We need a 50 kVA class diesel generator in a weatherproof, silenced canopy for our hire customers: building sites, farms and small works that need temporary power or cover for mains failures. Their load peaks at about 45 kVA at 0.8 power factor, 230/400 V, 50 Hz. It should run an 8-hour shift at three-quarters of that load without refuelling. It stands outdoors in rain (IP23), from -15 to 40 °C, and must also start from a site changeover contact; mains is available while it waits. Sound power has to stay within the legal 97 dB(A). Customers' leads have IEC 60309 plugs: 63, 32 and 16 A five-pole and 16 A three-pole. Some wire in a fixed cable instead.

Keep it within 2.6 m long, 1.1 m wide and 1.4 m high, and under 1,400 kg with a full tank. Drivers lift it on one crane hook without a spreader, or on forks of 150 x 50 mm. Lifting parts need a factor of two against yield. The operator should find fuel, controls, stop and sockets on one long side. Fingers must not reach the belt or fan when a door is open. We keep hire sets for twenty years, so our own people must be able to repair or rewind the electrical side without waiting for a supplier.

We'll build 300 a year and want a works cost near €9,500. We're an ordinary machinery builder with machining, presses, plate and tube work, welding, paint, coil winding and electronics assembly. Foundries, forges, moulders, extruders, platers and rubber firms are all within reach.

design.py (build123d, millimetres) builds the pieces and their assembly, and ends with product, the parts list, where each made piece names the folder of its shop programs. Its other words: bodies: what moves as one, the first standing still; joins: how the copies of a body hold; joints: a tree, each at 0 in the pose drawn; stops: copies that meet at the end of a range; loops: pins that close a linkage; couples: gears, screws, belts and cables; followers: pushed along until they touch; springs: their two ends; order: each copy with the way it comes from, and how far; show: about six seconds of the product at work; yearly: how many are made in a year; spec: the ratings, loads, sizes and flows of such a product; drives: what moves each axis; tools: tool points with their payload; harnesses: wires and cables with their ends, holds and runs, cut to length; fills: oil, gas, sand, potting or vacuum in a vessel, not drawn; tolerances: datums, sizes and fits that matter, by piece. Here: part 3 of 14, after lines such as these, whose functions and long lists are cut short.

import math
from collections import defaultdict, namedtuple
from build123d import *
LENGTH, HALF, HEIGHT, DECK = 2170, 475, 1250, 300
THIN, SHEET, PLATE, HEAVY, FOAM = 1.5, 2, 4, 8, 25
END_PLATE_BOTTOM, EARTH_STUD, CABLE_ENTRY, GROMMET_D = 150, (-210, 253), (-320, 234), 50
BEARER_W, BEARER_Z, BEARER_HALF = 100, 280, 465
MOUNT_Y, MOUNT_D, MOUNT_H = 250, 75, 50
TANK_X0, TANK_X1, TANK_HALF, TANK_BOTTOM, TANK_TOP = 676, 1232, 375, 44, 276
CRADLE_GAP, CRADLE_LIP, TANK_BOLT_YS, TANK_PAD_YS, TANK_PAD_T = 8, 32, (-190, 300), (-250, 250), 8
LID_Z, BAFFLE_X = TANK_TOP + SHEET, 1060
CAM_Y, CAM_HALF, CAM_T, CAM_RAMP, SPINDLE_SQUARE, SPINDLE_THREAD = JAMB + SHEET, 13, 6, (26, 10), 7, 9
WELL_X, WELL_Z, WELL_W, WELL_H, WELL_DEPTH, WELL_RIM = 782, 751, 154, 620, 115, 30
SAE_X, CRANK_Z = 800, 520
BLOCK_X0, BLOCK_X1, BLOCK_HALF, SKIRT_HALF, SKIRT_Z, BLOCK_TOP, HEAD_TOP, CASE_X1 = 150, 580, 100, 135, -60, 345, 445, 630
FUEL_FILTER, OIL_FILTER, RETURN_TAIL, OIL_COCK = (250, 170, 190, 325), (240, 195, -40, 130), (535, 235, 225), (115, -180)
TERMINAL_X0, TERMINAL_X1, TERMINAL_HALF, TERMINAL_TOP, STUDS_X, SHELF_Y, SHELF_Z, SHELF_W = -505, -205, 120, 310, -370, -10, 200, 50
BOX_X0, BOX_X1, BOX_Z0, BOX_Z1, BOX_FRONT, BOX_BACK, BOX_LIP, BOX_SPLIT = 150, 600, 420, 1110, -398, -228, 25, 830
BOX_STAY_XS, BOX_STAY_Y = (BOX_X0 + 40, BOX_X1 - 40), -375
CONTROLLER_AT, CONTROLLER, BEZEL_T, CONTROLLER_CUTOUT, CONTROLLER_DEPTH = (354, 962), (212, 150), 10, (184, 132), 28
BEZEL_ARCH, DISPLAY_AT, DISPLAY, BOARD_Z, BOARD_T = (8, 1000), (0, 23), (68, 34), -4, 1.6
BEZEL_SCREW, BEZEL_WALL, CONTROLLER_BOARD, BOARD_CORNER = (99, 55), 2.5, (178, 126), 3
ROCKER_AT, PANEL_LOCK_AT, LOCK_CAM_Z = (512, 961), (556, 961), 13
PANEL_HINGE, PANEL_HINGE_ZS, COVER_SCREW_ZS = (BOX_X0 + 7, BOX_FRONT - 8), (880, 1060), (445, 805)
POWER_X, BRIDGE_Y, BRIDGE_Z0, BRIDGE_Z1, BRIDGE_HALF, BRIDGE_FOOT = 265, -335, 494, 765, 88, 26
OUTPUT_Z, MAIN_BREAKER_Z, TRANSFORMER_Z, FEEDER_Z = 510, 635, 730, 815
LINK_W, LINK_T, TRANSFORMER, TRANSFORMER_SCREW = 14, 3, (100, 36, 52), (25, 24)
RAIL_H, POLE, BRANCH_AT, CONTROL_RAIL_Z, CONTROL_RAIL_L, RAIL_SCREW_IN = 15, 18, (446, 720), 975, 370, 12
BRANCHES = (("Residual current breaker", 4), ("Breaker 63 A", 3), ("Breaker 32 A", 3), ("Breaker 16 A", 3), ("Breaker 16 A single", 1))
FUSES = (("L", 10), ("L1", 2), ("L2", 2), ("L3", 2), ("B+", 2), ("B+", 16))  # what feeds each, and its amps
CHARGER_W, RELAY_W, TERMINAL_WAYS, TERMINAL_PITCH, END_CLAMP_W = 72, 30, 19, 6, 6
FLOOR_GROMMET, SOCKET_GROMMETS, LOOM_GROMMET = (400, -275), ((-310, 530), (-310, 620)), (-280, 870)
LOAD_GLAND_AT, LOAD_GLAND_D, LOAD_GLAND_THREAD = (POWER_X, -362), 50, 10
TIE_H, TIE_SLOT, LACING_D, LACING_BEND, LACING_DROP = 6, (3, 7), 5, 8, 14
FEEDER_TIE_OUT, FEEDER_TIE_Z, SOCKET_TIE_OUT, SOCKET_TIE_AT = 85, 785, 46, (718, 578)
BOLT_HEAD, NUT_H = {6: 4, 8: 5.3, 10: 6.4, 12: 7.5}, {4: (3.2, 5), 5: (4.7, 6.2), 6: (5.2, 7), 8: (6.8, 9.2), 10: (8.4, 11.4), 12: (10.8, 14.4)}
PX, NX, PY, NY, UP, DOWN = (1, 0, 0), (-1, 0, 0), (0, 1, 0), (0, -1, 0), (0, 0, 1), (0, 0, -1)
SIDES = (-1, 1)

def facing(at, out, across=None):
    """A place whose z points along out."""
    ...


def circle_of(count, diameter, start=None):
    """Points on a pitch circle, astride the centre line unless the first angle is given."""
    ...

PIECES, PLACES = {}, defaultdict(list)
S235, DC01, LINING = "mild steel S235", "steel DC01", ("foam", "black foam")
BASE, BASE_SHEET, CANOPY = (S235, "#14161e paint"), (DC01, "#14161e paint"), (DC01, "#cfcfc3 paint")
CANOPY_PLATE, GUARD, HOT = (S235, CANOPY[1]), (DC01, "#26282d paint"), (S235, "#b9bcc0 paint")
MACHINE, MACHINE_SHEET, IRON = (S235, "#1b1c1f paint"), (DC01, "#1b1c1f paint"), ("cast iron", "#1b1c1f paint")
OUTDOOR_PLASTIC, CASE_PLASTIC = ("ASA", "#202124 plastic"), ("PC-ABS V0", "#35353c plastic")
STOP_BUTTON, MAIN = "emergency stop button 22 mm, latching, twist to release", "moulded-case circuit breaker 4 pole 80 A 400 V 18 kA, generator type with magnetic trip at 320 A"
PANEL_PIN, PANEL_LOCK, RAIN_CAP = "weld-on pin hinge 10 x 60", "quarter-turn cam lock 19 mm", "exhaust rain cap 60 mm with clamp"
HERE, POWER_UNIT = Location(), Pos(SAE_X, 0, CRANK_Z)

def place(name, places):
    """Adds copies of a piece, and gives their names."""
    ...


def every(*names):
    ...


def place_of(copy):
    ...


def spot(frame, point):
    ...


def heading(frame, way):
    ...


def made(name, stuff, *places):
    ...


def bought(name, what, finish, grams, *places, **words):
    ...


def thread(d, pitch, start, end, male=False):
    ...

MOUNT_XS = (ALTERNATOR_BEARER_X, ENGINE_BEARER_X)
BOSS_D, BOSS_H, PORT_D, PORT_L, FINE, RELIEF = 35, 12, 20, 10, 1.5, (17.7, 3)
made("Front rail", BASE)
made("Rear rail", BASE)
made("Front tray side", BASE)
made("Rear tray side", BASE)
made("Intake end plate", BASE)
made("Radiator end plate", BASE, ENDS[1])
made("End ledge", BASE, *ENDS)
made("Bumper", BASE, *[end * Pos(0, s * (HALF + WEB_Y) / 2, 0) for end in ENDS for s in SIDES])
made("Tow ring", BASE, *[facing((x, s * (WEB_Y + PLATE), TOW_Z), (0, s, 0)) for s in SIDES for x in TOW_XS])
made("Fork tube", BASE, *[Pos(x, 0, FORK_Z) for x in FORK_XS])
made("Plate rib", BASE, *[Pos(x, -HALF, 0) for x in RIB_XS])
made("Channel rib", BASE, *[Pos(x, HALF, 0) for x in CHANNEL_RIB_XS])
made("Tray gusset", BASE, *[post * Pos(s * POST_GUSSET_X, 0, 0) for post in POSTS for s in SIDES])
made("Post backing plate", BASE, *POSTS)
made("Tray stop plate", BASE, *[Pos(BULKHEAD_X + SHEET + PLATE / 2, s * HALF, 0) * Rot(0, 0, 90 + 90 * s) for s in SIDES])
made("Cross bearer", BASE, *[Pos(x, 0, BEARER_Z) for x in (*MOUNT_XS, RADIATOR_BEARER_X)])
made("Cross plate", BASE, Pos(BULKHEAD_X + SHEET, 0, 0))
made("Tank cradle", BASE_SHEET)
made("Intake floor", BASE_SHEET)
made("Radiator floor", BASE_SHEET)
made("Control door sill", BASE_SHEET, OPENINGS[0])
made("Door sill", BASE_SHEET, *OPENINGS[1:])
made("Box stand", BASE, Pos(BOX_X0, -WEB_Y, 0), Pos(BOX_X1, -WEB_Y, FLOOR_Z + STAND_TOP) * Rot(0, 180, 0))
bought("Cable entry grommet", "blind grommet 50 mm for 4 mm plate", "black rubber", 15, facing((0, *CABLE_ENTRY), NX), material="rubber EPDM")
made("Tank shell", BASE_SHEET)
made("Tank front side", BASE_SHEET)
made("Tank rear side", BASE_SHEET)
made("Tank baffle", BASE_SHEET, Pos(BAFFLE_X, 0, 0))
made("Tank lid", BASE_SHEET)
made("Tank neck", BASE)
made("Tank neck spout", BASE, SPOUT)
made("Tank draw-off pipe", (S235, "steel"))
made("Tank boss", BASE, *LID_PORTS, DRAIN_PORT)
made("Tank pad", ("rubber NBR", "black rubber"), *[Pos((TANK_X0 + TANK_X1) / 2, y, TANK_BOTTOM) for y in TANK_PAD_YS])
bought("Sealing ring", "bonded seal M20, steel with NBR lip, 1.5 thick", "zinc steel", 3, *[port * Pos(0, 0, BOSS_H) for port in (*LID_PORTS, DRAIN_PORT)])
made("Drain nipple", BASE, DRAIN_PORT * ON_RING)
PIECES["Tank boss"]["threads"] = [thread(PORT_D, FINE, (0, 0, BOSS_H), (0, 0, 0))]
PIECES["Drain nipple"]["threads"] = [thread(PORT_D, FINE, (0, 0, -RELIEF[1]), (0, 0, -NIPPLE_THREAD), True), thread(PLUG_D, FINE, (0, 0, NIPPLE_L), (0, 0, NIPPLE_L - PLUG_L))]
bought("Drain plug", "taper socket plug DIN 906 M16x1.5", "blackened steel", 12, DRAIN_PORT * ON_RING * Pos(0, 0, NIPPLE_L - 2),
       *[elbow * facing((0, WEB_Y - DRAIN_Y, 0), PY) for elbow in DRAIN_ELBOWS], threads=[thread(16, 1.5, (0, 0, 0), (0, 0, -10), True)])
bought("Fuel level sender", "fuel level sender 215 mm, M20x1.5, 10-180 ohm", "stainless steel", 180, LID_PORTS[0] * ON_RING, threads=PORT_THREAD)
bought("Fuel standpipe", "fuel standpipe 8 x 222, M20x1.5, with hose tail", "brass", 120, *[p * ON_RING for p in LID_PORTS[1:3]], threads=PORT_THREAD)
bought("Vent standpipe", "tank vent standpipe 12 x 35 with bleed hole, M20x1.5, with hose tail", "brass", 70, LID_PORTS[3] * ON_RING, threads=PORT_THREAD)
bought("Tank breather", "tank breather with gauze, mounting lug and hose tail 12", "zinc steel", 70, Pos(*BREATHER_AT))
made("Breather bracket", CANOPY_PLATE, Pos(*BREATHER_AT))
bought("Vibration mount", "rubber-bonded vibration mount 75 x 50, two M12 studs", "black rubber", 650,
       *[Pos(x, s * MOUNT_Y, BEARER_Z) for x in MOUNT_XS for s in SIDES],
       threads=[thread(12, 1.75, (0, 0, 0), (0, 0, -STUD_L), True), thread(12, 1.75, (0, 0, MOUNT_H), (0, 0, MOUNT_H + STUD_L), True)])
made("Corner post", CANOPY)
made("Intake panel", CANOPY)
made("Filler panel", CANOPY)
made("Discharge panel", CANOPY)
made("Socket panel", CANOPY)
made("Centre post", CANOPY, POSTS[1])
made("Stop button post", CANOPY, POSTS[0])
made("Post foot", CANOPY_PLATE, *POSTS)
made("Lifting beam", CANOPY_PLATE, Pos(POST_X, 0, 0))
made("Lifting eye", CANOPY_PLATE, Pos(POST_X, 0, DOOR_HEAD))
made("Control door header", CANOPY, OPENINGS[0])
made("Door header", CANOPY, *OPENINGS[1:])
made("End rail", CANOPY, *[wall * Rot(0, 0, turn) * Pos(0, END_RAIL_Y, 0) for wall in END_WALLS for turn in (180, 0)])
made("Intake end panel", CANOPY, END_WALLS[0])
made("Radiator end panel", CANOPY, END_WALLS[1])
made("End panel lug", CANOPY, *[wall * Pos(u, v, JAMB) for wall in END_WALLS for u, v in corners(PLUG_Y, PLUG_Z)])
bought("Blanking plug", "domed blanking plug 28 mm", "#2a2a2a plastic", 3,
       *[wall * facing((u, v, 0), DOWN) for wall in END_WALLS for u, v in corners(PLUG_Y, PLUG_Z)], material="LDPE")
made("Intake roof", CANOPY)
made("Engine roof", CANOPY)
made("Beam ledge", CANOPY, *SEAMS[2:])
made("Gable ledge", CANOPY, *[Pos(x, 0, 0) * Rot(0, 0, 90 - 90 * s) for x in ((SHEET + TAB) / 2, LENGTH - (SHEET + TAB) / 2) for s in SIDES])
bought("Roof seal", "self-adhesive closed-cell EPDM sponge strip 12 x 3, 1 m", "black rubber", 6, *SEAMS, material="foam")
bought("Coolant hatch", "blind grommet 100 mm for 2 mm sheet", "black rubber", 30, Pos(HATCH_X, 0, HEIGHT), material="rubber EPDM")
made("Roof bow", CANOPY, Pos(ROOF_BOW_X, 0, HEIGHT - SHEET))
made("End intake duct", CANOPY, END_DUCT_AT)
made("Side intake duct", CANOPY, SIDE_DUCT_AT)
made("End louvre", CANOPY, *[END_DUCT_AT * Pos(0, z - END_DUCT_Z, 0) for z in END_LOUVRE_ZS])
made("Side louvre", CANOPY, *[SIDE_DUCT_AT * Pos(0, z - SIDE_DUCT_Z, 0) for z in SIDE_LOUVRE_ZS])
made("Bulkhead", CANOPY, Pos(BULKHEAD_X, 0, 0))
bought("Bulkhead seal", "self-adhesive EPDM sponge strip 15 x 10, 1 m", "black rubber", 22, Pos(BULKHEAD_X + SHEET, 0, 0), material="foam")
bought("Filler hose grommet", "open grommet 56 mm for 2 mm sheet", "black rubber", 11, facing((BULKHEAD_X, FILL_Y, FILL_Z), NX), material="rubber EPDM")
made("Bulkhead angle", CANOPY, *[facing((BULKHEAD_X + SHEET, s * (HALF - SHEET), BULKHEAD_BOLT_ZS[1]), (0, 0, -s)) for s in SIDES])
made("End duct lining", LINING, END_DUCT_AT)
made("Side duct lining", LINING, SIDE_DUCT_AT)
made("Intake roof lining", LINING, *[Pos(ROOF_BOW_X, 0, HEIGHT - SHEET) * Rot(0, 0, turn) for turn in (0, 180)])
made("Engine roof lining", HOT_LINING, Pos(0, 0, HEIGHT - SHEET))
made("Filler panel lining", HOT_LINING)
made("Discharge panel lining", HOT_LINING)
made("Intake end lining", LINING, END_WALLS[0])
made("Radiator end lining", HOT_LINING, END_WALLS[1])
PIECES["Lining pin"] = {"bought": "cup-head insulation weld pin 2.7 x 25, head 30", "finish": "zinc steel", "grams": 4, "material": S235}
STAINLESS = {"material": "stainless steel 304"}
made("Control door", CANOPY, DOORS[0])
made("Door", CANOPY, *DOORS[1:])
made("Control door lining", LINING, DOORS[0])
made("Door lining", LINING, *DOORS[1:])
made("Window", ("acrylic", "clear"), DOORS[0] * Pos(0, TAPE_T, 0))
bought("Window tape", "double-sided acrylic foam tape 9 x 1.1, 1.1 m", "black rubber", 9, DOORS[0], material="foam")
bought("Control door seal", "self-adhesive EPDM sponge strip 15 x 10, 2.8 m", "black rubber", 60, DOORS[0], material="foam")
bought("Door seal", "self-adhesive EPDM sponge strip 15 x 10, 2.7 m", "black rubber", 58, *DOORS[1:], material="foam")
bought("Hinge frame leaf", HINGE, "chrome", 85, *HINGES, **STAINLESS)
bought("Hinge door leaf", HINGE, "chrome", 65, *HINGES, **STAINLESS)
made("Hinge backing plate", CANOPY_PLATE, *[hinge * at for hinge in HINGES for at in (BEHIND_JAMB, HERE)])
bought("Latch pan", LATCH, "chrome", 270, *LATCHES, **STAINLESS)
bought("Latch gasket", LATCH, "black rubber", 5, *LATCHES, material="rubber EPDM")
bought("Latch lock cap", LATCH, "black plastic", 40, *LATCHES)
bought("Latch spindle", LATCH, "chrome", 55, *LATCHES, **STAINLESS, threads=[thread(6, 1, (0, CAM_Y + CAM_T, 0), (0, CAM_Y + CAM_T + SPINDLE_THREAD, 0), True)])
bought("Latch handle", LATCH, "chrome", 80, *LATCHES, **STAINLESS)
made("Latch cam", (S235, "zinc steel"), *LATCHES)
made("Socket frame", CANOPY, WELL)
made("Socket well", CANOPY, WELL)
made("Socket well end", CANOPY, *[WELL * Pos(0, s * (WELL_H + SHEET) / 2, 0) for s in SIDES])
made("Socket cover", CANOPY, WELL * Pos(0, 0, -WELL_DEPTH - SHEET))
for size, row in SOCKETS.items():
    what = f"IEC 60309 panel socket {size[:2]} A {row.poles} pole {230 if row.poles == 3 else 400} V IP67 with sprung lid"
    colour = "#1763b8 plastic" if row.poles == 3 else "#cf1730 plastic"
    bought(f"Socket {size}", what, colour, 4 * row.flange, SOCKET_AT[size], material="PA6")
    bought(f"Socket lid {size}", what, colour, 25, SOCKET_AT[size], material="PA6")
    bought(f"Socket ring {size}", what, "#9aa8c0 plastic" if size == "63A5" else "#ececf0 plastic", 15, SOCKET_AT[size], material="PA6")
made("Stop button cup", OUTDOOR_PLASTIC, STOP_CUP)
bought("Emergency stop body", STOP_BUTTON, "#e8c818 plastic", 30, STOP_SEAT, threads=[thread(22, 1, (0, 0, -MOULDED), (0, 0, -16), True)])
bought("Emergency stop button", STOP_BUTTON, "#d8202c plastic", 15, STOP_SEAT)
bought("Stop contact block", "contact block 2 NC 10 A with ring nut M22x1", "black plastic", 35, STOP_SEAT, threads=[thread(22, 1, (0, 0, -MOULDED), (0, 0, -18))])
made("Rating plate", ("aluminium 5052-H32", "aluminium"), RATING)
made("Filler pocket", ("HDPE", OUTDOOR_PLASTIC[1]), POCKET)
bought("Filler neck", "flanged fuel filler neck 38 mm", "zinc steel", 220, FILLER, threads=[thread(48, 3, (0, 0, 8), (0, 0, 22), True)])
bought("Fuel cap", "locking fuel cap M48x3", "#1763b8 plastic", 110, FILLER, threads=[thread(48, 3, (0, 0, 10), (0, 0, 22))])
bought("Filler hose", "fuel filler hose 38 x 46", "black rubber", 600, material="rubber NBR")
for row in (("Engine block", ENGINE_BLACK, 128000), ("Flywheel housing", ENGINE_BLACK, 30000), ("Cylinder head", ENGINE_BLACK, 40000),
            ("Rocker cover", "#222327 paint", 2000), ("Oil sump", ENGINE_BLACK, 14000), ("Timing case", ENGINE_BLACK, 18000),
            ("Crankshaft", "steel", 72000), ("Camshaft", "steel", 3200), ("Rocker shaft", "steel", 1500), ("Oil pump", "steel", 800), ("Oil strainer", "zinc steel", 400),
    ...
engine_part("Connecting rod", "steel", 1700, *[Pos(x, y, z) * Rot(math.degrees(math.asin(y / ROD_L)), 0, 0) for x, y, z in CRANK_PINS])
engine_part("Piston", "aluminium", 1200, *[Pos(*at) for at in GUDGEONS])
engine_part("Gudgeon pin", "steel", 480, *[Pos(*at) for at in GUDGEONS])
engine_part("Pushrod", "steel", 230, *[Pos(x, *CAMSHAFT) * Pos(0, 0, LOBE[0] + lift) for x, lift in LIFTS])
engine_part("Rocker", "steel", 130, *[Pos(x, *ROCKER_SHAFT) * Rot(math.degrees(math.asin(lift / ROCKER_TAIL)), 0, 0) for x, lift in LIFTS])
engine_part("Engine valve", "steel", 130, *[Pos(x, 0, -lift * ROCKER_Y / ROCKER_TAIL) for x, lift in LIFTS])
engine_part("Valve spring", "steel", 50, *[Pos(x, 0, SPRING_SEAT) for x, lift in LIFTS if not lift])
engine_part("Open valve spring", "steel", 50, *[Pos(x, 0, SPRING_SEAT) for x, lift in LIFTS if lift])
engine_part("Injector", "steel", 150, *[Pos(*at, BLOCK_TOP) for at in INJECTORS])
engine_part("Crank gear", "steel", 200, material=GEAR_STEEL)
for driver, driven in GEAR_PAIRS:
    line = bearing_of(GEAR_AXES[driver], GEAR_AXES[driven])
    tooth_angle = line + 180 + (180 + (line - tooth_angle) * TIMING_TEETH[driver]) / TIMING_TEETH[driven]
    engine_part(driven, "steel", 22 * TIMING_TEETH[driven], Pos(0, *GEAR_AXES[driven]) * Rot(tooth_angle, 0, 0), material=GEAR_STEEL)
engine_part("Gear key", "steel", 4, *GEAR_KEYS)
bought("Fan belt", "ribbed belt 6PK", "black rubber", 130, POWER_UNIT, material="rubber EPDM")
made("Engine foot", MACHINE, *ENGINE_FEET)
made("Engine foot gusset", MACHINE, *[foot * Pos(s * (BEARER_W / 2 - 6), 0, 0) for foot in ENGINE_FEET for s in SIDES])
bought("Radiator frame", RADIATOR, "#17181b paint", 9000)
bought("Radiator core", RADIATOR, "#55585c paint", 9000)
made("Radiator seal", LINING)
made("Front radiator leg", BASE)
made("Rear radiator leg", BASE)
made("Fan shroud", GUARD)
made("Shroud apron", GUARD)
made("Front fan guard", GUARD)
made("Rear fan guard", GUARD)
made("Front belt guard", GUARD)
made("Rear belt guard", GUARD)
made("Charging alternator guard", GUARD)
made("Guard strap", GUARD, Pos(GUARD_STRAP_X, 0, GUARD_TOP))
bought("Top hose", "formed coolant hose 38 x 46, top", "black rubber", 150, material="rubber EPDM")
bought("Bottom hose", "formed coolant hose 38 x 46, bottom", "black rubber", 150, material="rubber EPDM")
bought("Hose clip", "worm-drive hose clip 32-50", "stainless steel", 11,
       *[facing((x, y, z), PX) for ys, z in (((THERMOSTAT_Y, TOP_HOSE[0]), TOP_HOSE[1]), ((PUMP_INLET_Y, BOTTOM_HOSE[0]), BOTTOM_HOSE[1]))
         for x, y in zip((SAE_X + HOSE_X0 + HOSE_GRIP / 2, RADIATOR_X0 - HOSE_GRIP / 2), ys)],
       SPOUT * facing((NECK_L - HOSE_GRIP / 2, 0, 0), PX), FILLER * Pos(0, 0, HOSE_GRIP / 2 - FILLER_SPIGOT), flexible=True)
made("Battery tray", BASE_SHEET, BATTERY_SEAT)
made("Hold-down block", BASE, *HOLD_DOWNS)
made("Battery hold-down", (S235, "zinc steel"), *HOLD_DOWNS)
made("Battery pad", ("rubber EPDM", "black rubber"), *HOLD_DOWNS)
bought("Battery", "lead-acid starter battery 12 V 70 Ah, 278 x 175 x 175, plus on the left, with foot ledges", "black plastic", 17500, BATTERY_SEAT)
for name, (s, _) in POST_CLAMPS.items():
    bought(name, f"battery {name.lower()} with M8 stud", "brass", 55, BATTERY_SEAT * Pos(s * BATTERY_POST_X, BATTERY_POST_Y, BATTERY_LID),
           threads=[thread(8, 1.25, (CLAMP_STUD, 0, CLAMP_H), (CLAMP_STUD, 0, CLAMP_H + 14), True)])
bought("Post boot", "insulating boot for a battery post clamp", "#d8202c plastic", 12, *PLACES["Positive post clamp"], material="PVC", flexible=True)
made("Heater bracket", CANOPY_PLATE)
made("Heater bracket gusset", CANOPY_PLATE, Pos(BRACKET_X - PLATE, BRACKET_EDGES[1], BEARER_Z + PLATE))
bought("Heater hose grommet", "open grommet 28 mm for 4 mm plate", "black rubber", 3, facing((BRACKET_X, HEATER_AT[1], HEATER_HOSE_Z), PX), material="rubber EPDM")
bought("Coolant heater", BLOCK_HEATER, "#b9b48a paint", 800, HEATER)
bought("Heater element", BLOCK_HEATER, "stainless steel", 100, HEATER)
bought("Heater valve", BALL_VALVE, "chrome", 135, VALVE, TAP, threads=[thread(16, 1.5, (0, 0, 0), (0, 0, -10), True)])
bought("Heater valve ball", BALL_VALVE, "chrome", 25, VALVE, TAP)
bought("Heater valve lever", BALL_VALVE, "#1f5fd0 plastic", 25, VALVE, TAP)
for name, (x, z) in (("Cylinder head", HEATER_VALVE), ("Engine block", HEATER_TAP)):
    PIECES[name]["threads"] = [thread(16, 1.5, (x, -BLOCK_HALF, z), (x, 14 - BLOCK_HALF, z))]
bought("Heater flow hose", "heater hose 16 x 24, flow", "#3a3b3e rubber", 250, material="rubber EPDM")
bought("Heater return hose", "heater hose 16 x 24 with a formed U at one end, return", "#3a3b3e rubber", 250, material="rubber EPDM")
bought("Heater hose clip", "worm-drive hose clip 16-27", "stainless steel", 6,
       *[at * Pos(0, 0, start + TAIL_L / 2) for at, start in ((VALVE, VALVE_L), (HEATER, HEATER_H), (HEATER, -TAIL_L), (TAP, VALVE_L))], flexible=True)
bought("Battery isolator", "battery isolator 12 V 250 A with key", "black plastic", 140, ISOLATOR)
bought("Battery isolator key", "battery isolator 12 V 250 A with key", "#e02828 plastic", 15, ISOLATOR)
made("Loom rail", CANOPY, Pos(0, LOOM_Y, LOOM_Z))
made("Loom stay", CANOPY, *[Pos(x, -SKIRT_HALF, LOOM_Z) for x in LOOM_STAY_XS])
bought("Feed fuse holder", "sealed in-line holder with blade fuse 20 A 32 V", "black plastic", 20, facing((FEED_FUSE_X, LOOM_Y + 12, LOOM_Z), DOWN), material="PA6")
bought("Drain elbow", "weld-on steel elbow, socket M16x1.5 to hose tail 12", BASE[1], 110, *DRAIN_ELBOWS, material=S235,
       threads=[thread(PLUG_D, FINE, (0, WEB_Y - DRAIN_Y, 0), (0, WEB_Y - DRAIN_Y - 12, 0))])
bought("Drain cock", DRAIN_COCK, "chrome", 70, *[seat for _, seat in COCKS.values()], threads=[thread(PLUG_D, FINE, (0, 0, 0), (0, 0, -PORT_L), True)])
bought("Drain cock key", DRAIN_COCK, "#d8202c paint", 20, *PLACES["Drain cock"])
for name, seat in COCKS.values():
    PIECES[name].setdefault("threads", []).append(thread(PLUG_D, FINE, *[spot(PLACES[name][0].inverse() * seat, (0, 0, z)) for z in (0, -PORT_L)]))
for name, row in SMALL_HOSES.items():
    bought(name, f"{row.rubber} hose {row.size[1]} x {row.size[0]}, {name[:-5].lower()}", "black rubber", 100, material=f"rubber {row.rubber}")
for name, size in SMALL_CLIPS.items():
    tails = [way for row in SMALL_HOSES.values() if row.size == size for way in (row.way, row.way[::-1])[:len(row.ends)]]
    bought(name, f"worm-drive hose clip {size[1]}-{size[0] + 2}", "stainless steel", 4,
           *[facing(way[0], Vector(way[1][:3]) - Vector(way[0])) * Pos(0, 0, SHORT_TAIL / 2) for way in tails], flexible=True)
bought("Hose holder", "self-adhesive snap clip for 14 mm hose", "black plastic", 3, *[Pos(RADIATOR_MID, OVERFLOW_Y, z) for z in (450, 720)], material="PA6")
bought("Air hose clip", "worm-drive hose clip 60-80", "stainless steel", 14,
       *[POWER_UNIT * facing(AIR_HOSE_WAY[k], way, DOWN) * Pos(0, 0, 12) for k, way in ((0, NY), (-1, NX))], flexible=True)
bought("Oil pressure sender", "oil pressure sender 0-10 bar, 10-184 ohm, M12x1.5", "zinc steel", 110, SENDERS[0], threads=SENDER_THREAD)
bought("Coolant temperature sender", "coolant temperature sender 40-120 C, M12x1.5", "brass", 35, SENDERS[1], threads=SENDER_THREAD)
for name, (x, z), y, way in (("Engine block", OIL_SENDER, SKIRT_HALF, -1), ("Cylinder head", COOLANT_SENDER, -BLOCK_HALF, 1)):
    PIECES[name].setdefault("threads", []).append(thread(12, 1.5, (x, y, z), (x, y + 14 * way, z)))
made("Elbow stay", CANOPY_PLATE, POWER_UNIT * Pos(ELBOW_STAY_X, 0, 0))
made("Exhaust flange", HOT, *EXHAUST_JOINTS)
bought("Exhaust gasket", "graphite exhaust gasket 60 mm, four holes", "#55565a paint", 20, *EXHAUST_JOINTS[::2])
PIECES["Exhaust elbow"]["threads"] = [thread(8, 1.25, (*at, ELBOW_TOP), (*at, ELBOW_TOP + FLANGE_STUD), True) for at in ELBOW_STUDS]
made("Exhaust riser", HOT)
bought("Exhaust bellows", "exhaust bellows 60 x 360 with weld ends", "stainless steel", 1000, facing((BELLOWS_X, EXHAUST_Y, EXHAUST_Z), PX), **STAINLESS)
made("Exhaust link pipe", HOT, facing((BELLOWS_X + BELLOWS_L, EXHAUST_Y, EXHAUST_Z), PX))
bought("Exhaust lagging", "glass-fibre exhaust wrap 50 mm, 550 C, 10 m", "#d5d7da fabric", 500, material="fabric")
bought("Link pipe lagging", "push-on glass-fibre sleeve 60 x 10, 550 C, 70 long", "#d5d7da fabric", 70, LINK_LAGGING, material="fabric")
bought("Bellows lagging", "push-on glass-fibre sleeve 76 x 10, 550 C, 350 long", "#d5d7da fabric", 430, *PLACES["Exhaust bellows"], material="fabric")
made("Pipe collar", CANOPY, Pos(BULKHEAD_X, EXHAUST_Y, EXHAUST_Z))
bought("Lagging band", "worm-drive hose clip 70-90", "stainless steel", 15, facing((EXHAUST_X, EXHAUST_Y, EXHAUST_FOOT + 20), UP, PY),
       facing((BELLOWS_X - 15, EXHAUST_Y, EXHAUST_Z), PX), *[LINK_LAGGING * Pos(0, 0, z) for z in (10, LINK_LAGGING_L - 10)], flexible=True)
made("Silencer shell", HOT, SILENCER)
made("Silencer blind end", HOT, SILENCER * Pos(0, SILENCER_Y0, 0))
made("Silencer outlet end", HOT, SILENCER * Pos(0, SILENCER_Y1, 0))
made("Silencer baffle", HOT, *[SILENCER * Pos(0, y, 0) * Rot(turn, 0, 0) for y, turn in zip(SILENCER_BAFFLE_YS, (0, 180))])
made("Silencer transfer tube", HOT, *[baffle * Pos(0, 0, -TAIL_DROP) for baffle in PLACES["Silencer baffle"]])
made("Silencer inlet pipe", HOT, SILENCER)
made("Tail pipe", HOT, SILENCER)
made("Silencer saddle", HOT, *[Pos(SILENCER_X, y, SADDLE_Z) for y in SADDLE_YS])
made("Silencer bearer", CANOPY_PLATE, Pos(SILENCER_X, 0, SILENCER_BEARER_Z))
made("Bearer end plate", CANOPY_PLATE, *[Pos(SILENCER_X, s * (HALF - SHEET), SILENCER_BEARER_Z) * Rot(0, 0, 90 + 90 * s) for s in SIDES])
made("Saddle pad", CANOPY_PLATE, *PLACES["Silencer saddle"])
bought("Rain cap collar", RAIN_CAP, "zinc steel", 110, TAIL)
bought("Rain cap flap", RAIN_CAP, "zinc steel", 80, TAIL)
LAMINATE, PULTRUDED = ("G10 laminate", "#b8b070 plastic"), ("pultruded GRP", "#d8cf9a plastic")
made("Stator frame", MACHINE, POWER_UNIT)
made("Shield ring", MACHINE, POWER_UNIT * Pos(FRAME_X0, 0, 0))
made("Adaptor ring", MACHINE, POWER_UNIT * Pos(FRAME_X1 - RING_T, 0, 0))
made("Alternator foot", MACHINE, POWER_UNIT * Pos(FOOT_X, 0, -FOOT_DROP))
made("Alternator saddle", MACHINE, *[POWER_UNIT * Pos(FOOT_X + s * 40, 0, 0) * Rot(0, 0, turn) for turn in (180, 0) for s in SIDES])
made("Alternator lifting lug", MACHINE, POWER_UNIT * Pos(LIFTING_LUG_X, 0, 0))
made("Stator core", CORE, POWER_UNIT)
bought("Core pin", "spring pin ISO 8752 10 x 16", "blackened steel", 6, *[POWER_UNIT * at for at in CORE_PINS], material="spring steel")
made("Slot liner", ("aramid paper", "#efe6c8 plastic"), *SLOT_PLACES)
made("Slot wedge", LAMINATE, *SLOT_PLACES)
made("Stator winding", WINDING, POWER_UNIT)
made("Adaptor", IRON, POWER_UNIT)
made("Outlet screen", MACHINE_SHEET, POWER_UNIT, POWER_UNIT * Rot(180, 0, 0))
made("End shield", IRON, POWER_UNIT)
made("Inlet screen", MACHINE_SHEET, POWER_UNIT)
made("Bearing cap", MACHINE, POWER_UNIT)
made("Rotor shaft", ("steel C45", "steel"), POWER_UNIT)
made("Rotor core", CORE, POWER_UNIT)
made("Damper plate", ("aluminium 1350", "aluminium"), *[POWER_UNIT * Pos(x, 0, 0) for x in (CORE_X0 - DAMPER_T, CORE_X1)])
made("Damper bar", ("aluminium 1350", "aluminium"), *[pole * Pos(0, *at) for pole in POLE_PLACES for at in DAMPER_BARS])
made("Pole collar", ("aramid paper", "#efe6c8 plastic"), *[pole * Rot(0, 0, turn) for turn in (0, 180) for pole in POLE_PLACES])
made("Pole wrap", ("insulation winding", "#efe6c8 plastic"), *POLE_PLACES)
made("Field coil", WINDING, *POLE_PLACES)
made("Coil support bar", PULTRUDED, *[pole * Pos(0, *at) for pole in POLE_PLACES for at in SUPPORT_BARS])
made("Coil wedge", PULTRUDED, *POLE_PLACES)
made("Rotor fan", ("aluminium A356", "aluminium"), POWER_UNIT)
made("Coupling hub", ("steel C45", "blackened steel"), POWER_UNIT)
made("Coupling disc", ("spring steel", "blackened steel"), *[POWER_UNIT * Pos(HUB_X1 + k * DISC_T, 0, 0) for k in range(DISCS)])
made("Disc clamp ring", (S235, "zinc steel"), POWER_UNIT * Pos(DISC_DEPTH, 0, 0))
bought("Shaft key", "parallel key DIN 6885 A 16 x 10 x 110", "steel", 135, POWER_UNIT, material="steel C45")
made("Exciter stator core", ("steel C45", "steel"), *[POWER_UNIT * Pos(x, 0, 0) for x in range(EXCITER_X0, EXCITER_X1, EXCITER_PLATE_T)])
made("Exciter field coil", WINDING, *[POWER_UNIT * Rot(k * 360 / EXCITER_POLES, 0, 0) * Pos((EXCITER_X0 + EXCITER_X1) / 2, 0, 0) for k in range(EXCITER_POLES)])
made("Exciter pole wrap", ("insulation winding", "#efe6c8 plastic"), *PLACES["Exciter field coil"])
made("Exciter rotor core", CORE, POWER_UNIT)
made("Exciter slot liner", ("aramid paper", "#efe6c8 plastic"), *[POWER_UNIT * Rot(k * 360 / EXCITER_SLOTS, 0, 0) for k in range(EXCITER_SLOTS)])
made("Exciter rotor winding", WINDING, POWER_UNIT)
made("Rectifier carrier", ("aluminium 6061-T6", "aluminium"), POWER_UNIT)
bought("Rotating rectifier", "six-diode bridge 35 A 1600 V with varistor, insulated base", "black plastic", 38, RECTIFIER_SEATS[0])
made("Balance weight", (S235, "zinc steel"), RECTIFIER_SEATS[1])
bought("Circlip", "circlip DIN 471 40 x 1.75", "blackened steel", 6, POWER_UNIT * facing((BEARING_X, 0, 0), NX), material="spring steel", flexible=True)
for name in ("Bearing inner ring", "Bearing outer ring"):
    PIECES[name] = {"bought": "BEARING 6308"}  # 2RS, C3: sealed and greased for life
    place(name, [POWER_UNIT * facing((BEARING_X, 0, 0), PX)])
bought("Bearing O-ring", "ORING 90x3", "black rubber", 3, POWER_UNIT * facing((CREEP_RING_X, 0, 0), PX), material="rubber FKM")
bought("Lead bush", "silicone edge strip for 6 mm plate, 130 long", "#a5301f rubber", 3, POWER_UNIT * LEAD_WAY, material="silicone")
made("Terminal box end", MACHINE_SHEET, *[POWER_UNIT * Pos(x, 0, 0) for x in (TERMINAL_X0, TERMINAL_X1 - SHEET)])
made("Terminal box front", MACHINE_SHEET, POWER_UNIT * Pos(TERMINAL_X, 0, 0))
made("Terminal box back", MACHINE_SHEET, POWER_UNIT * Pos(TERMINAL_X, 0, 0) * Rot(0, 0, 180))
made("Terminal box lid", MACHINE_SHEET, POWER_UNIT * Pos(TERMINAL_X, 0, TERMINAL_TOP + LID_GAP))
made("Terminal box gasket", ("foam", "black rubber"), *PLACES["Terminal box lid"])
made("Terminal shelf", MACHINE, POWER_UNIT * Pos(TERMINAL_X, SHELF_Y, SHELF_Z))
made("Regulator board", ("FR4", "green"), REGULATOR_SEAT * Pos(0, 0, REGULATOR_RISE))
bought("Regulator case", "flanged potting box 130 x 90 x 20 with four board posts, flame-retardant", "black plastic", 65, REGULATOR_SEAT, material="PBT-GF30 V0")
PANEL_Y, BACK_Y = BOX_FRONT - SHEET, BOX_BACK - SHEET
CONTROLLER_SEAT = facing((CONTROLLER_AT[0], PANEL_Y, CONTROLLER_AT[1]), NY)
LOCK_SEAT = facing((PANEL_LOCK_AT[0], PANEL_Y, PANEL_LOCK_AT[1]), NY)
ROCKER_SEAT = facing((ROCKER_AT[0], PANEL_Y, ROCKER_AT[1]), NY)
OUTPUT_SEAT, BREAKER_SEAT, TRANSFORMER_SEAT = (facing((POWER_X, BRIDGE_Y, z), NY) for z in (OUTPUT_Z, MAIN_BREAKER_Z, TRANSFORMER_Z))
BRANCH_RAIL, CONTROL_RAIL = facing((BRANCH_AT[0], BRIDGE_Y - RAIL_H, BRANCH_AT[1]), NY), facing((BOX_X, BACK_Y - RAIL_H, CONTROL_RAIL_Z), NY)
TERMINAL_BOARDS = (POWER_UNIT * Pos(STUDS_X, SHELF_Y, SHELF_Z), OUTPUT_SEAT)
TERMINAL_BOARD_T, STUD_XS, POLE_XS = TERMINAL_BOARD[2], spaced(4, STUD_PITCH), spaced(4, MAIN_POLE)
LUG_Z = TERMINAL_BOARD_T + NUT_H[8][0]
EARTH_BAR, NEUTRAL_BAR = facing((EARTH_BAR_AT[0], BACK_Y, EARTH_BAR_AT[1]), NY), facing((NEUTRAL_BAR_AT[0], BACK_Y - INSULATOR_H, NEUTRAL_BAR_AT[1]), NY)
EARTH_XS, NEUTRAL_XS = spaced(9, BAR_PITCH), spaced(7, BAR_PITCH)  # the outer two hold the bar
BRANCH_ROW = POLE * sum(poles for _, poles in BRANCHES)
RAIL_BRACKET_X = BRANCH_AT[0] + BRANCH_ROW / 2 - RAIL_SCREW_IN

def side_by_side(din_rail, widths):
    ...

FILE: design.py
CONTROL_ROW = [CHARGER_W, *[POLE] * len(FUSES), RELAY_W, RELAY_W, TERMINAL_WAYS * TERMINAL_PITCH]
CHARGER_SEAT, *FUSE_SEATS, FUEL_RELAY_SEAT, CRANK_RELAY_SEAT, TERMINAL_SEAT = side_by_side(CONTROL_RAIL, CONTROL_ROW)
made("Control box", CANOPY)
made("Control box top", CANOPY, Pos(0, 0, BOX_Z1))
made("Control box floor", CANOPY, Pos(0, 0, BOX_Z0))
made("Control box stay", CANOPY_PLATE, *[Pos(x, 0, 0) for x in BOX_STAY_XS])
made("Breaker bridge", ("galvanised steel DX51D", "zinc steel"))
made("Rail bracket", ("galvanised steel DX51D", "zinc steel"), Pos(RAIL_BRACKET_X, 0, BRANCH_AT[1]))
made("Breaker cover", CANOPY)
made("Control panel", CANOPY)
bought("Panel hinge pin", PANEL_PIN, CANOPY[1], 25, *[Pos(*PANEL_HINGE, z) for z in PANEL_HINGE_ZS], material=S235)
bought("Panel hinge socket", PANEL_PIN, CANOPY[1], 18, *[Pos(*PANEL_HINGE, z) for z in PANEL_HINGE_ZS], material=S235)
bought("Panel lock", PANEL_LOCK, "black plastic", 30, LOCK_SEAT)
bought("Panel lock barrel", PANEL_LOCK, "zinc steel", 20, LOCK_SEAT, threads=[thread(6, 1, (0, 0, -LOCK_CAM_Z), (0, 0, -LOCK_CAM_Z - SPINDLE_THREAD), True)])
bought("Panel lock cam", "cranked cam 34 x 6 for a quarter-turn lock", "zinc steel", 14, LOCK_SEAT)
bought("Control switch", "rocker switch 12 V 16 A, snap-in 11 x 30", "#8c1c20 plastic", 9, ROCKER_SEAT, material="PA6")
made("Controller bezel", CASE_PLASTIC, CONTROLLER_SEAT)
made("Controller back", CASE_PLASTIC, CONTROLLER_SEAT)
made("Controller keypad", ("silicone", "#c9c9cf plastic"), CONTROLLER_SEAT)
PIECES["Controller keypad"]["flexible"] = True
made("Controller board", ("FR4", "green"), CONTROLLER_SEAT * Pos(0, 0, BOARD_Z))
bought("Display", "graphic LCD module 132 x 64, 3.3 V 0.2 W", "#7f949c plastic", 30, CONTROLLER_SEAT)
RAILS = {"Branch rail": (BRANCH_RAIL, BRANCH_ROW), "Control rail": (CONTROL_RAIL, CONTROL_RAIL_L)}
for name, (seat, long) in RAILS.items():
    bought(name, f"DIN rail 35 x 15, {long} long", "zinc steel", round(0.7 * long), seat, material=DC01)
bought("Main breaker", MAIN, "#d8d8d4 plastic", 1100, BREAKER_SEAT)
bought("Main breaker toggle", MAIN, "black plastic", 10, BREAKER_SEAT)
for (name, poles), seat in zip(BRANCHES, side_by_side(BRANCH_RAIL, [POLE * poles for _, poles in BRANCHES])):
    what = "residual current breaker 4 pole 80 A 30 mA 400 V" if poles == 4 else f"miniature circuit breaker {poles} pole {'B' if '63' in name else 'C'} {name.split()[1]} A 6 kA"
    bought(name, what, "#e6e6e2 plastic", 115 * poles, seat)
bought("Comb busbar", "insulated plug-in busbar 3 phase 16 mm2 80 A, 13 ways", "#c9cbc8 plastic", 130, BRANCH_RAIL * Pos(POLE / 2, 0, 0))
bought("Current transformer", "three-phase current transformer 100/1 A at 25 mm centres, with voltage taps", "#303236 plastic", 420, TRANSFORMER_SEAT)
bought("Battery charger", "battery charger 230 V to 12 V 5 A 70 W with output fuse, for DIN rail", "#303236 plastic", 290, CHARGER_SEAT)
bought("Relay", "relay 12 V 40 A in DIN rail socket", "#303236 plastic", 80, FUEL_RELAY_SEAT, CRANK_RELAY_SEAT)
FUSE_HOLDERS = []
for (_, amps), seat in zip(FUSES, FUSE_SEATS):
    bought(f"Fuse holder {amps} A", f"DIN rail fuse holder with fuse 10x38 gG {amps} A", "#e6e6e2 plastic", 65, seat)
    FUSE_HOLDERS += every(f"Fuse holder {amps} A")[-1:]
bought("Terminal block", "DIN rail terminal block 19 way 4 mm2 32 A, with two earth terminals and a neutral bridge", "#8d9096 plastic", 190, TERMINAL_SEAT)
bought("End clamp", "snap-on end clamp for DIN rail, 6 wide", "#8d9096 plastic", 5, *[CONTROL_RAIL * Pos(s * (sum(CONTROL_ROW) + END_CLAMP_W) / 2, 0, 0) for s in SIDES], material="PA6")
made("Terminal board", LAMINATE, *TERMINAL_BOARDS)
TINNED = ("copper ETP", "tin")
for name, k in (("Inner link", 2), ("Outer link", 3)):
    made(name, TINNED, *[OUTPUT_SEAT * Pos(0, 0, LUG_Z + LINK_T / 2) * Rot(0, turn, 0) * Pos(STUD_XS[k], 0, 0) for turn in (180, 0)])
made("Earth bar", TINNED, EARTH_BAR)
made("Neutral bar", TINNED, NEUTRAL_BAR)
bought("Standoff insulator", "standoff insulator 25 x M6, 600 V", "#a5301f plastic", 22, *[NEUTRAL_BAR * Pos(s * NEUTRAL_XS[-1], 0, 0) for s in SIDES])
ALTERNATOR_GROMMET, FEEDER_D = (STUDS_X, 250), 24  # x, z; over its sleeve
GROMMETS = ([("Control box-1", facing((POWER_X, BOX_BACK, FEEDER_Z), PY))] + [("Control box floor-1", facing((*FLOOR_GROMMET, BOX_Z0 - SHEET), DOWN))]
            + [("Control box-1", facing((BOX_X1, *at), PX)) for at in (*SOCKET_GROMMETS, LOOM_GROMMET)])
bought("Feeder grommet", "sealing membrane grommet 50 mm for 2 mm sheet, for 22 to 28 mm", "black rubber", 14,
       POWER_UNIT * facing((ALTERNATOR_GROMMET[0], -TERMINAL_HALF, ALTERNATOR_GROMMET[1]), NY), material="rubber EPDM")
bought("Grommet", "open grommet 50 mm for 2 mm sheet", "black rubber", 10, *[seat for _, seat in GROMMETS], material="rubber EPDM")
bought("Load cable gland", "cable gland M50x1.5 with strain relief, for 27 to 35 mm, with blanking disc", "chrome", 260, facing((*LOAD_GLAND_AT, BOX_Z0 - SHEET), DOWN),
       threads=[thread(LOAD_GLAND_D, FINE, (0, 0, 0), (0, 0, -LOAD_GLAND_THREAD), True)])
bought("Gland nut", "lock nut M50x1.5 for a cable gland", "chrome", 35, Pos(*LOAD_GLAND_AT, BOX_Z0), threads=[thread(LOAD_GLAND_D, FINE, (0, 0, 0), (0, 0, 5))])

# ---- What the wiring is tied to: the copy under each mount, its place, the way that it faces, and the way of the cable
PANEL_BACK, LOWER_TRUNK_Z, UPPER_TRUNK_Z, TRUNK_X = PANEL_Y + CONTROLLER_DEPTH + BEZEL_WALL, 875, 1080, 175
TIE_BASES = {
    "trunk foot": ("Control box-1", (TRUNK_X, BACK_Y, 830), NY, UP), "trunk middle": ("Control box-1", (TRUNK_X, BACK_Y, 967), NY, UP),
    "upper left": ("Control box-1", (215, BACK_Y, UPPER_TRUNK_Z), NY, PX), "upper right": ("Control box-1", (425, BACK_Y, UPPER_TRUNK_Z), NY, PX),
    "lower left": ("Control box-1", (235, BACK_Y, LOWER_TRUNK_Z), NY, PX), "lower right": ("Control box-1", (365, BACK_Y, LOWER_TRUNK_Z), NY, PX),
    "hinge": ("Control box-1", (BOX_X0 + SHEET, -330, 1000), PX, UP), "panel": ("Controller back-1", (275, PANEL_BACK, 945), PY, PX),
    "panel end": ("Controller back-1", (375, PANEL_BACK, 945), PY, PX), "panel corner": ("Controller back-1", (425, PANEL_BACK, 938), PY, PX),
    "over hinge": ("Control box-1", (BOX_X0 + SHEET, -285, UPPER_TRUNK_Z), PX, PY), "under studs": ("Control box floor-1", (295, -305, BOX_Z0), UP, PX),
    "earth left": ("Control box-1", (388, BACK_Y, 560), NY, UP), "earth right": ("Control box-1", (530, BACK_Y, 550), NY, UP),
    "stator leads": ("Terminal box back-1", (385, TERMINAL_HALF - SHEET, 745), NY, PX),
    "box side": ("Control box-1", (BOX_X1, -250, 765), PX, UP), "heater side": ("Control box-1", (BOX_X1, -275, 765), PX, UP),
    "stop side": ("Control box-1", (BOX_X1, -300, 965), PX, UP), "well top": ("Socket well end-2", (835, -375, WELL_Z + WELL_H / 2 + SHEET), UP, PX),
    "box floor": ("Control box floor-1", (190, -250, BOX_Z0 - SHEET), DOWN, PX), "box back": ("Control box-1", (385, BACK_Y, 660), NY, UP),
    "well middle": ("Socket well-1", (722, WELL_DEPTH + SHEET - HALF, 765), PY, UP), "well head": ("Socket well-1", (722, WELL_DEPTH + SHEET - HALF, 905), PY, UP),
}
TIE_SADDLES = {
    "block left": ("Engine block-1", (SAE_X + BLOCK_X0, -50, 750), NX, PY), "block right": ("Engine block-1", (SAE_X + BLOCK_X0, 88, 770), NX, PY),
    "block side": ("Engine block-1", (975, SKIRT_HALF, 600), PY, DOWN), "filter head": ("Oil filter-1", spot(POWER_UNIT, (*OIL_FILTER[:2], OIL_FILTER[3])), UP, PX),
}
for name, what, mounts in (("Tie base", "self-adhesive cable tie base 20 x 20", TIE_BASES), ("Tie saddle", "heat-stabilised cable tie saddle for M5", TIE_SADDLES)):
    bought(name, what, "black plastic", 1.5, *[facing(*row[1:]) for row in mounts.values()], material="PA6")
# Lacing bars are welded on where heavy cables come through a wall, and take their pull
LacingBar = namedtuple("LacingBar", "wide high stuff wall places")
LACING_BARS = {
    "Grommet lacing bar": LacingBar(70, 27, CANOPY_PLATE, "Control box-1", [facing((BOX_X1 - SHEET, y, z - LACING_DROP), NX, NY) for y, z in (*SOCKET_GROMMETS, LOOM_GROMMET)]),
    "Alternator lacing bar": LacingBar(70, 18, MACHINE, "Terminal box front-1", [POWER_UNIT * facing((STUDS_X, SHEET - TERMINAL_HALF, ALTERNATOR_GROMMET[1] - LACING_DROP), PY, NX)]),
}
for name, row in LACING_BARS.items():
    made(name, row.stuff, *row.places)
# Tie plates have a slot on each side of a bundle. Along the plate: where each bundle lies, and its diameter
FEEDER_TIES = {**{f"plate {line}": (x, 9) for line, x in zip(("N", "L1", "L2", "L3"), POLE_XS)}, "plate": (-75, 8)}
SOCKET_TIES = {"large plate": (-34, 20), "small plate": (38, 18)}
made("Feeder tie plate", CANOPY, Pos(POWER_X, BACK_Y - FEEDER_TIE_OUT, FEEDER_TIE_Z))
made("Socket tie plate", CANOPY, facing((SOCKET_TIE_AT[0], WELL_DEPTH + SHEET - HALF + SOCKET_TIE_OUT, SOCKET_TIE_AT[1]), PY, UP))
GLAND_PLATE_X = WELL_X - WELL_W / 2 - 2 * SHEET
SOCKET_GLANDS = [spot(place_of("Socket tie plate-1"), (x, 0, d / 2))[1:] for x, d in SOCKET_TIES.values()]
made("Socket gland plate", CANOPY, Pos(GLAND_PLATE_X, 0, 0))
bought("Socket grommet", "open grommet 34 mm for 2 mm sheet", "black rubber", 6, *[facing((GLAND_PLATE_X, *at), NX) for at in SOCKET_GLANDS], material="rubber EPDM")

# ======================================================================================================================
# Fastenings. Each line places screws and nuts, and gives the pieces that they pass their holes and threads.
# ======================================================================================================================
STANDARDS = {"Bolt": "ISO4017", "Cap screw": "ISO4762", "Pan screw": "ISO7045", "Button screw": "ISO7380", "Set screw": "ISO4026", "Tapping screw": "TAPPING",
             "Rivet": "RIVET", "Nut": "ISO4032", "Lock nut": "ISO10511", "Clinch nut": "CLINCH"}
PITCH = {3: 0.5, 4: 0.7, 5: 0.8, 6: 1, 8: 1.25, 10: 1.5, 12: 1.75}
CLEARANCE = {2.9: 3.2, 3: 3.4, 4: 4.5, 5: 5.5, 6: 7, 8: 9, 10: 11, 12: 13.5}
CAPTIVE = {4: (5.4, 7.9, 2), 5: (6.4, 8.7, 2), 6: (8.7, 11, 4), 8: (10.5, 14, 6.5)}  # shank, body and height of captive nuts: clinched to M6, welded above
SHANK_H = 0.9
WASHER_T, WASHER_D = 0.2, 2.25  # of a conical washer, in diameters of its thread
FLANGE_HEAD, WELD_STUDS = (18, 1.5, 8), {6: (12, 2, 12), 8: (20, 3, 19)}  # a flange's diameter and thickness, and the whole height

def fastener(name, d, what, grams, start, end, male=False, finish="zinc steel", **words):
    PIECES[name] = {"bought": what, "finish": finish, "grams": grams, "threads": [thread(d, PITCH[d], (0, 0, start), (0, 0, end), male)], **words}


fastener("Weld nut M8", 8, "hexagon weld nut DIN 929 M8", 6, -SHANK_H, CAPTIVE[8][2], finish=BASE[1], material=S235)
fastener("Weld stud M6", 6, "earthing weld stud M6x10 with flange, masked for coating", 4, *WELD_STUDS[6][1:], True, "copper", material=S235)
fastener("Weld stud M8", 8, "stainless earthing weld stud M8x16 with contact flange, masked for coating", 13, *WELD_STUDS[8][1:], True, "stainless steel", **STAINLESS)
fastener("Metal lock nut M8", 8, "all-metal lock nut DIN 980 V M8", 5, 0, NUT_H[8][0])  # on the exhaust, where nylon and thread lock would burn
fastener("Serrated bolt M8x16", 8, "flange bolt DIN 6921 M8x16, serrated", 14, 0, -16, True)
for d, grams in ((6, 7), (8, 14)):
    fastener(f"Terminal screw M{d}x16", d, f"hexagon screw M{d}x16 8.8 with captive conical lock washer, DIN 6900-5", grams, 0, WASHER_T * d - 16, True)
for d, grams in ((4, 1), (6, 3), (8, 7)):
    fastener(f"Terminal nut M{d}", d, f"hexagon nut M{d} with captive conical lock washer", grams, WASHER_T * d, WASHER_T * d + NUT_H[d][0])
HOLES, CAPTIVE_NUTS, EARTH_STUDS, FASTENINGS = defaultdict(set), defaultdict(list), defaultdict(list), defaultdict(list)


def standard(kind, size, places):
    """Places fasteners. Plain machine screws are locked, as the set shakes: those of M4, which pass through plastics, by a nylon patch."""
    lock = " with nylon patch" if size.startswith("M4") else " with thread lock"
    if kind in STANDARDS:
        PIECES[f"{kind} {size}"] = {"bought": f"{STANDARDS[kind]} {size}" + lock * (size[0] == "M" and "x" in size)}
    return place(f"{kind} {size}", places)


def hole(copy, head, d, start, end, tapped=0):
    """A hole in a copy's piece, from start to end under a screw's head, and the length of its thread."""
    name, local = copy.rpartition("-")[0], place_of(copy).inverse() * head
    HOLES[name].add((spot(local, (0, 0, -start)), heading(local, DOWN), d, end - start))
    cut = thread(d, PITCH.get(d), spot(local, (0, 0, -start)), spot(local, (0, 0, -start - tapped)))
    if tapped and cut not in PIECES[name].setdefault("threads", []):
        PIECES[name]["threads"].append(cut)


def way_in(names, way, travel, further=()):
    """A step of the order. The copies come from that way; further moves lead on from there into the open."""
    if further:
        return {"put": names, "path": [tuple(travel * v for v in way), *further]}
    return {"put": names, "from": way, "travel": travel}


def fasten(step, screw, points, out, grip, through, nut="Lock nut", into=None, depth=None, frame=HERE, head_way=(), nut_way=()):
    """Screws with their heads on points. They pass grip of the copies in through, and end in a nut or in a hole of depth in the copy into."""
    kind, _, size = screw.rpartition(" ")
    d, length = (float(n) for n in size.lstrip("M").split("x"))
    heads = [frame * facing(point, out) for point in points]
    out, back = heading(heads[0], UP), heading(heads[0], DOWN)
    nut = None if into or kind == "Rivet" else nut
    captive = nut in ("Clinch nut", "Weld nut")
    for head in heads:
        for copy in through:
            hole(copy, head, CAPTIVE[d][0] if captive and copy == through[-1] else d + 0.2 if kind == "Rivet" else CLEARANCE[d], -0.5, grip + 0.5)
        if into:
            deep = depth or length - grip + d / 2
            hole(into, head, d if d in PITCH else round(0.8 * d, 1), grip, grip + deep, deep * (d in PITCH))
    names = standard(kind, size, heads)
    FASTENINGS[step].append(way_in(names, out, length + 2, head_way))
    if nut:
        nuts = standard(nut, f"M{d:g}", [head * facing((0, 0, -grip), DOWN) for head in heads])
        steps = CAPTIVE_NUTS[through[-1]] if captive else FASTENINGS[step]
        steps.append(way_in(nuts, back, 3 if captive else length - grip + 1, nut_way))
    return names


def stud_nuts(step, nut, points, out, grip, through, travel=72, further=(), frame=HERE):
    """Nuts on the studs of bought pieces. Each stud passes grip of its copy in through."""
    kind, _, size = nut.rpartition(" ")
    seats = [frame * facing(point, out) for point in points]
    for seat, copy in zip(seats, through):
        hole(copy, seat, CLEARANCE[int(size[1:])], -0.5, grip + 0.5)
    names = standard(kind, size, seats)
    FASTENINGS[step].append(way_in(names, heading(seats[0], UP), travel, further))
    return names


def earth_stud(sheet, at, out, frame=HERE, further=(), d=6):
    """A stud welded on a sheet. Gives the nut that holds the strap's lug on its bare flange."""
    seat, (_, flange_t, high) = frame * facing(at, out), WELD_STUDS[d]
    for kind, lift in (("Weld stud", 0), ("Terminal nut", flange_t)):
        names = standard(kind, f"M{d}", [seat * Pos(0, 0, lift)])
        EARTH_STUDS[sheet].append(way_in(names, heading(seat, UP), high, further))
    return names[0]


def cam_and_nut(step, cam, seat, further=()):
    """A cam on the square of its spindle, and the nut that holds it."""
    for names in ([cam], standard("Lock nut", "M6", [seat])):
        FASTENINGS[step].append(way_in(names, heading(seat, UP), 15, further))


def level(points, z):
    return [(u, v, z) for u, v in points]


def ring_at(x, count, diameter, start=None):
    return [(x, y, z) for y, z in circle_of(count, diameter, start)]


TRAY = {-1: "Front tray side-1", 1: "Rear tray side-1"}
CORNERS = {(0, -1): "Corner post-1", (0, 1): "Intake panel-1", (1, -1): "Filler panel-1", (1, 1): "Discharge panel-1"}  # by end and side
HEADERS = ("Control door header-1", "Door header-1", "Door header-2", "Door header-3")
HINGE_PANELS = ("Corner post-1", "Filler panel-1", "Discharge panel-1", "Intake panel-1")
ROOFS = ("Intake roof-1", "Engine roof-1")
END_PANELS = ("Intake end panel-1", "Radiator end panel-1")

# ---- Base
# The set's own earth lead has a stud inside the end plate, and the electrode's lead another outside.
MAIN_EARTH, _ = (earth_stud("Intake end plate-1", (x, *EARTH_STUD), out, d=8) for x, out in ((PLATE, PX), (0, NX)))
fasten("tank", "Bolt M6x16", [(x, y, LID_Z) for x in (TANK_X0 - CRADLE_GAP - 17, TANK_X1 + CRADLE_GAP + 17) for y in TANK_BOLT_YS], UP, 2 * SHEET, ["Tank lid-1", "Tank cradle-1"], "Clinch nut")
MOUNTS = [(x, s * MOUNT_Y) for x in MOUNT_XS for s in SIDES]
stud_nuts("mounts", "Lock nut M12", level(MOUNTS, BEARER_Z - PLATE), DOWN, PLATE, ["Cross bearer-1"] * 2 + ["Cross bearer-2"] * 2, further=[(90, 0, 0)])
stud_nuts("power unit", "Lock nut M12", level(MOUNTS, BEARER_Z + MOUNT_H + HEAVY), UP, HEAVY, ["Alternator foot-1"] * 2 + every("Engine foot"))
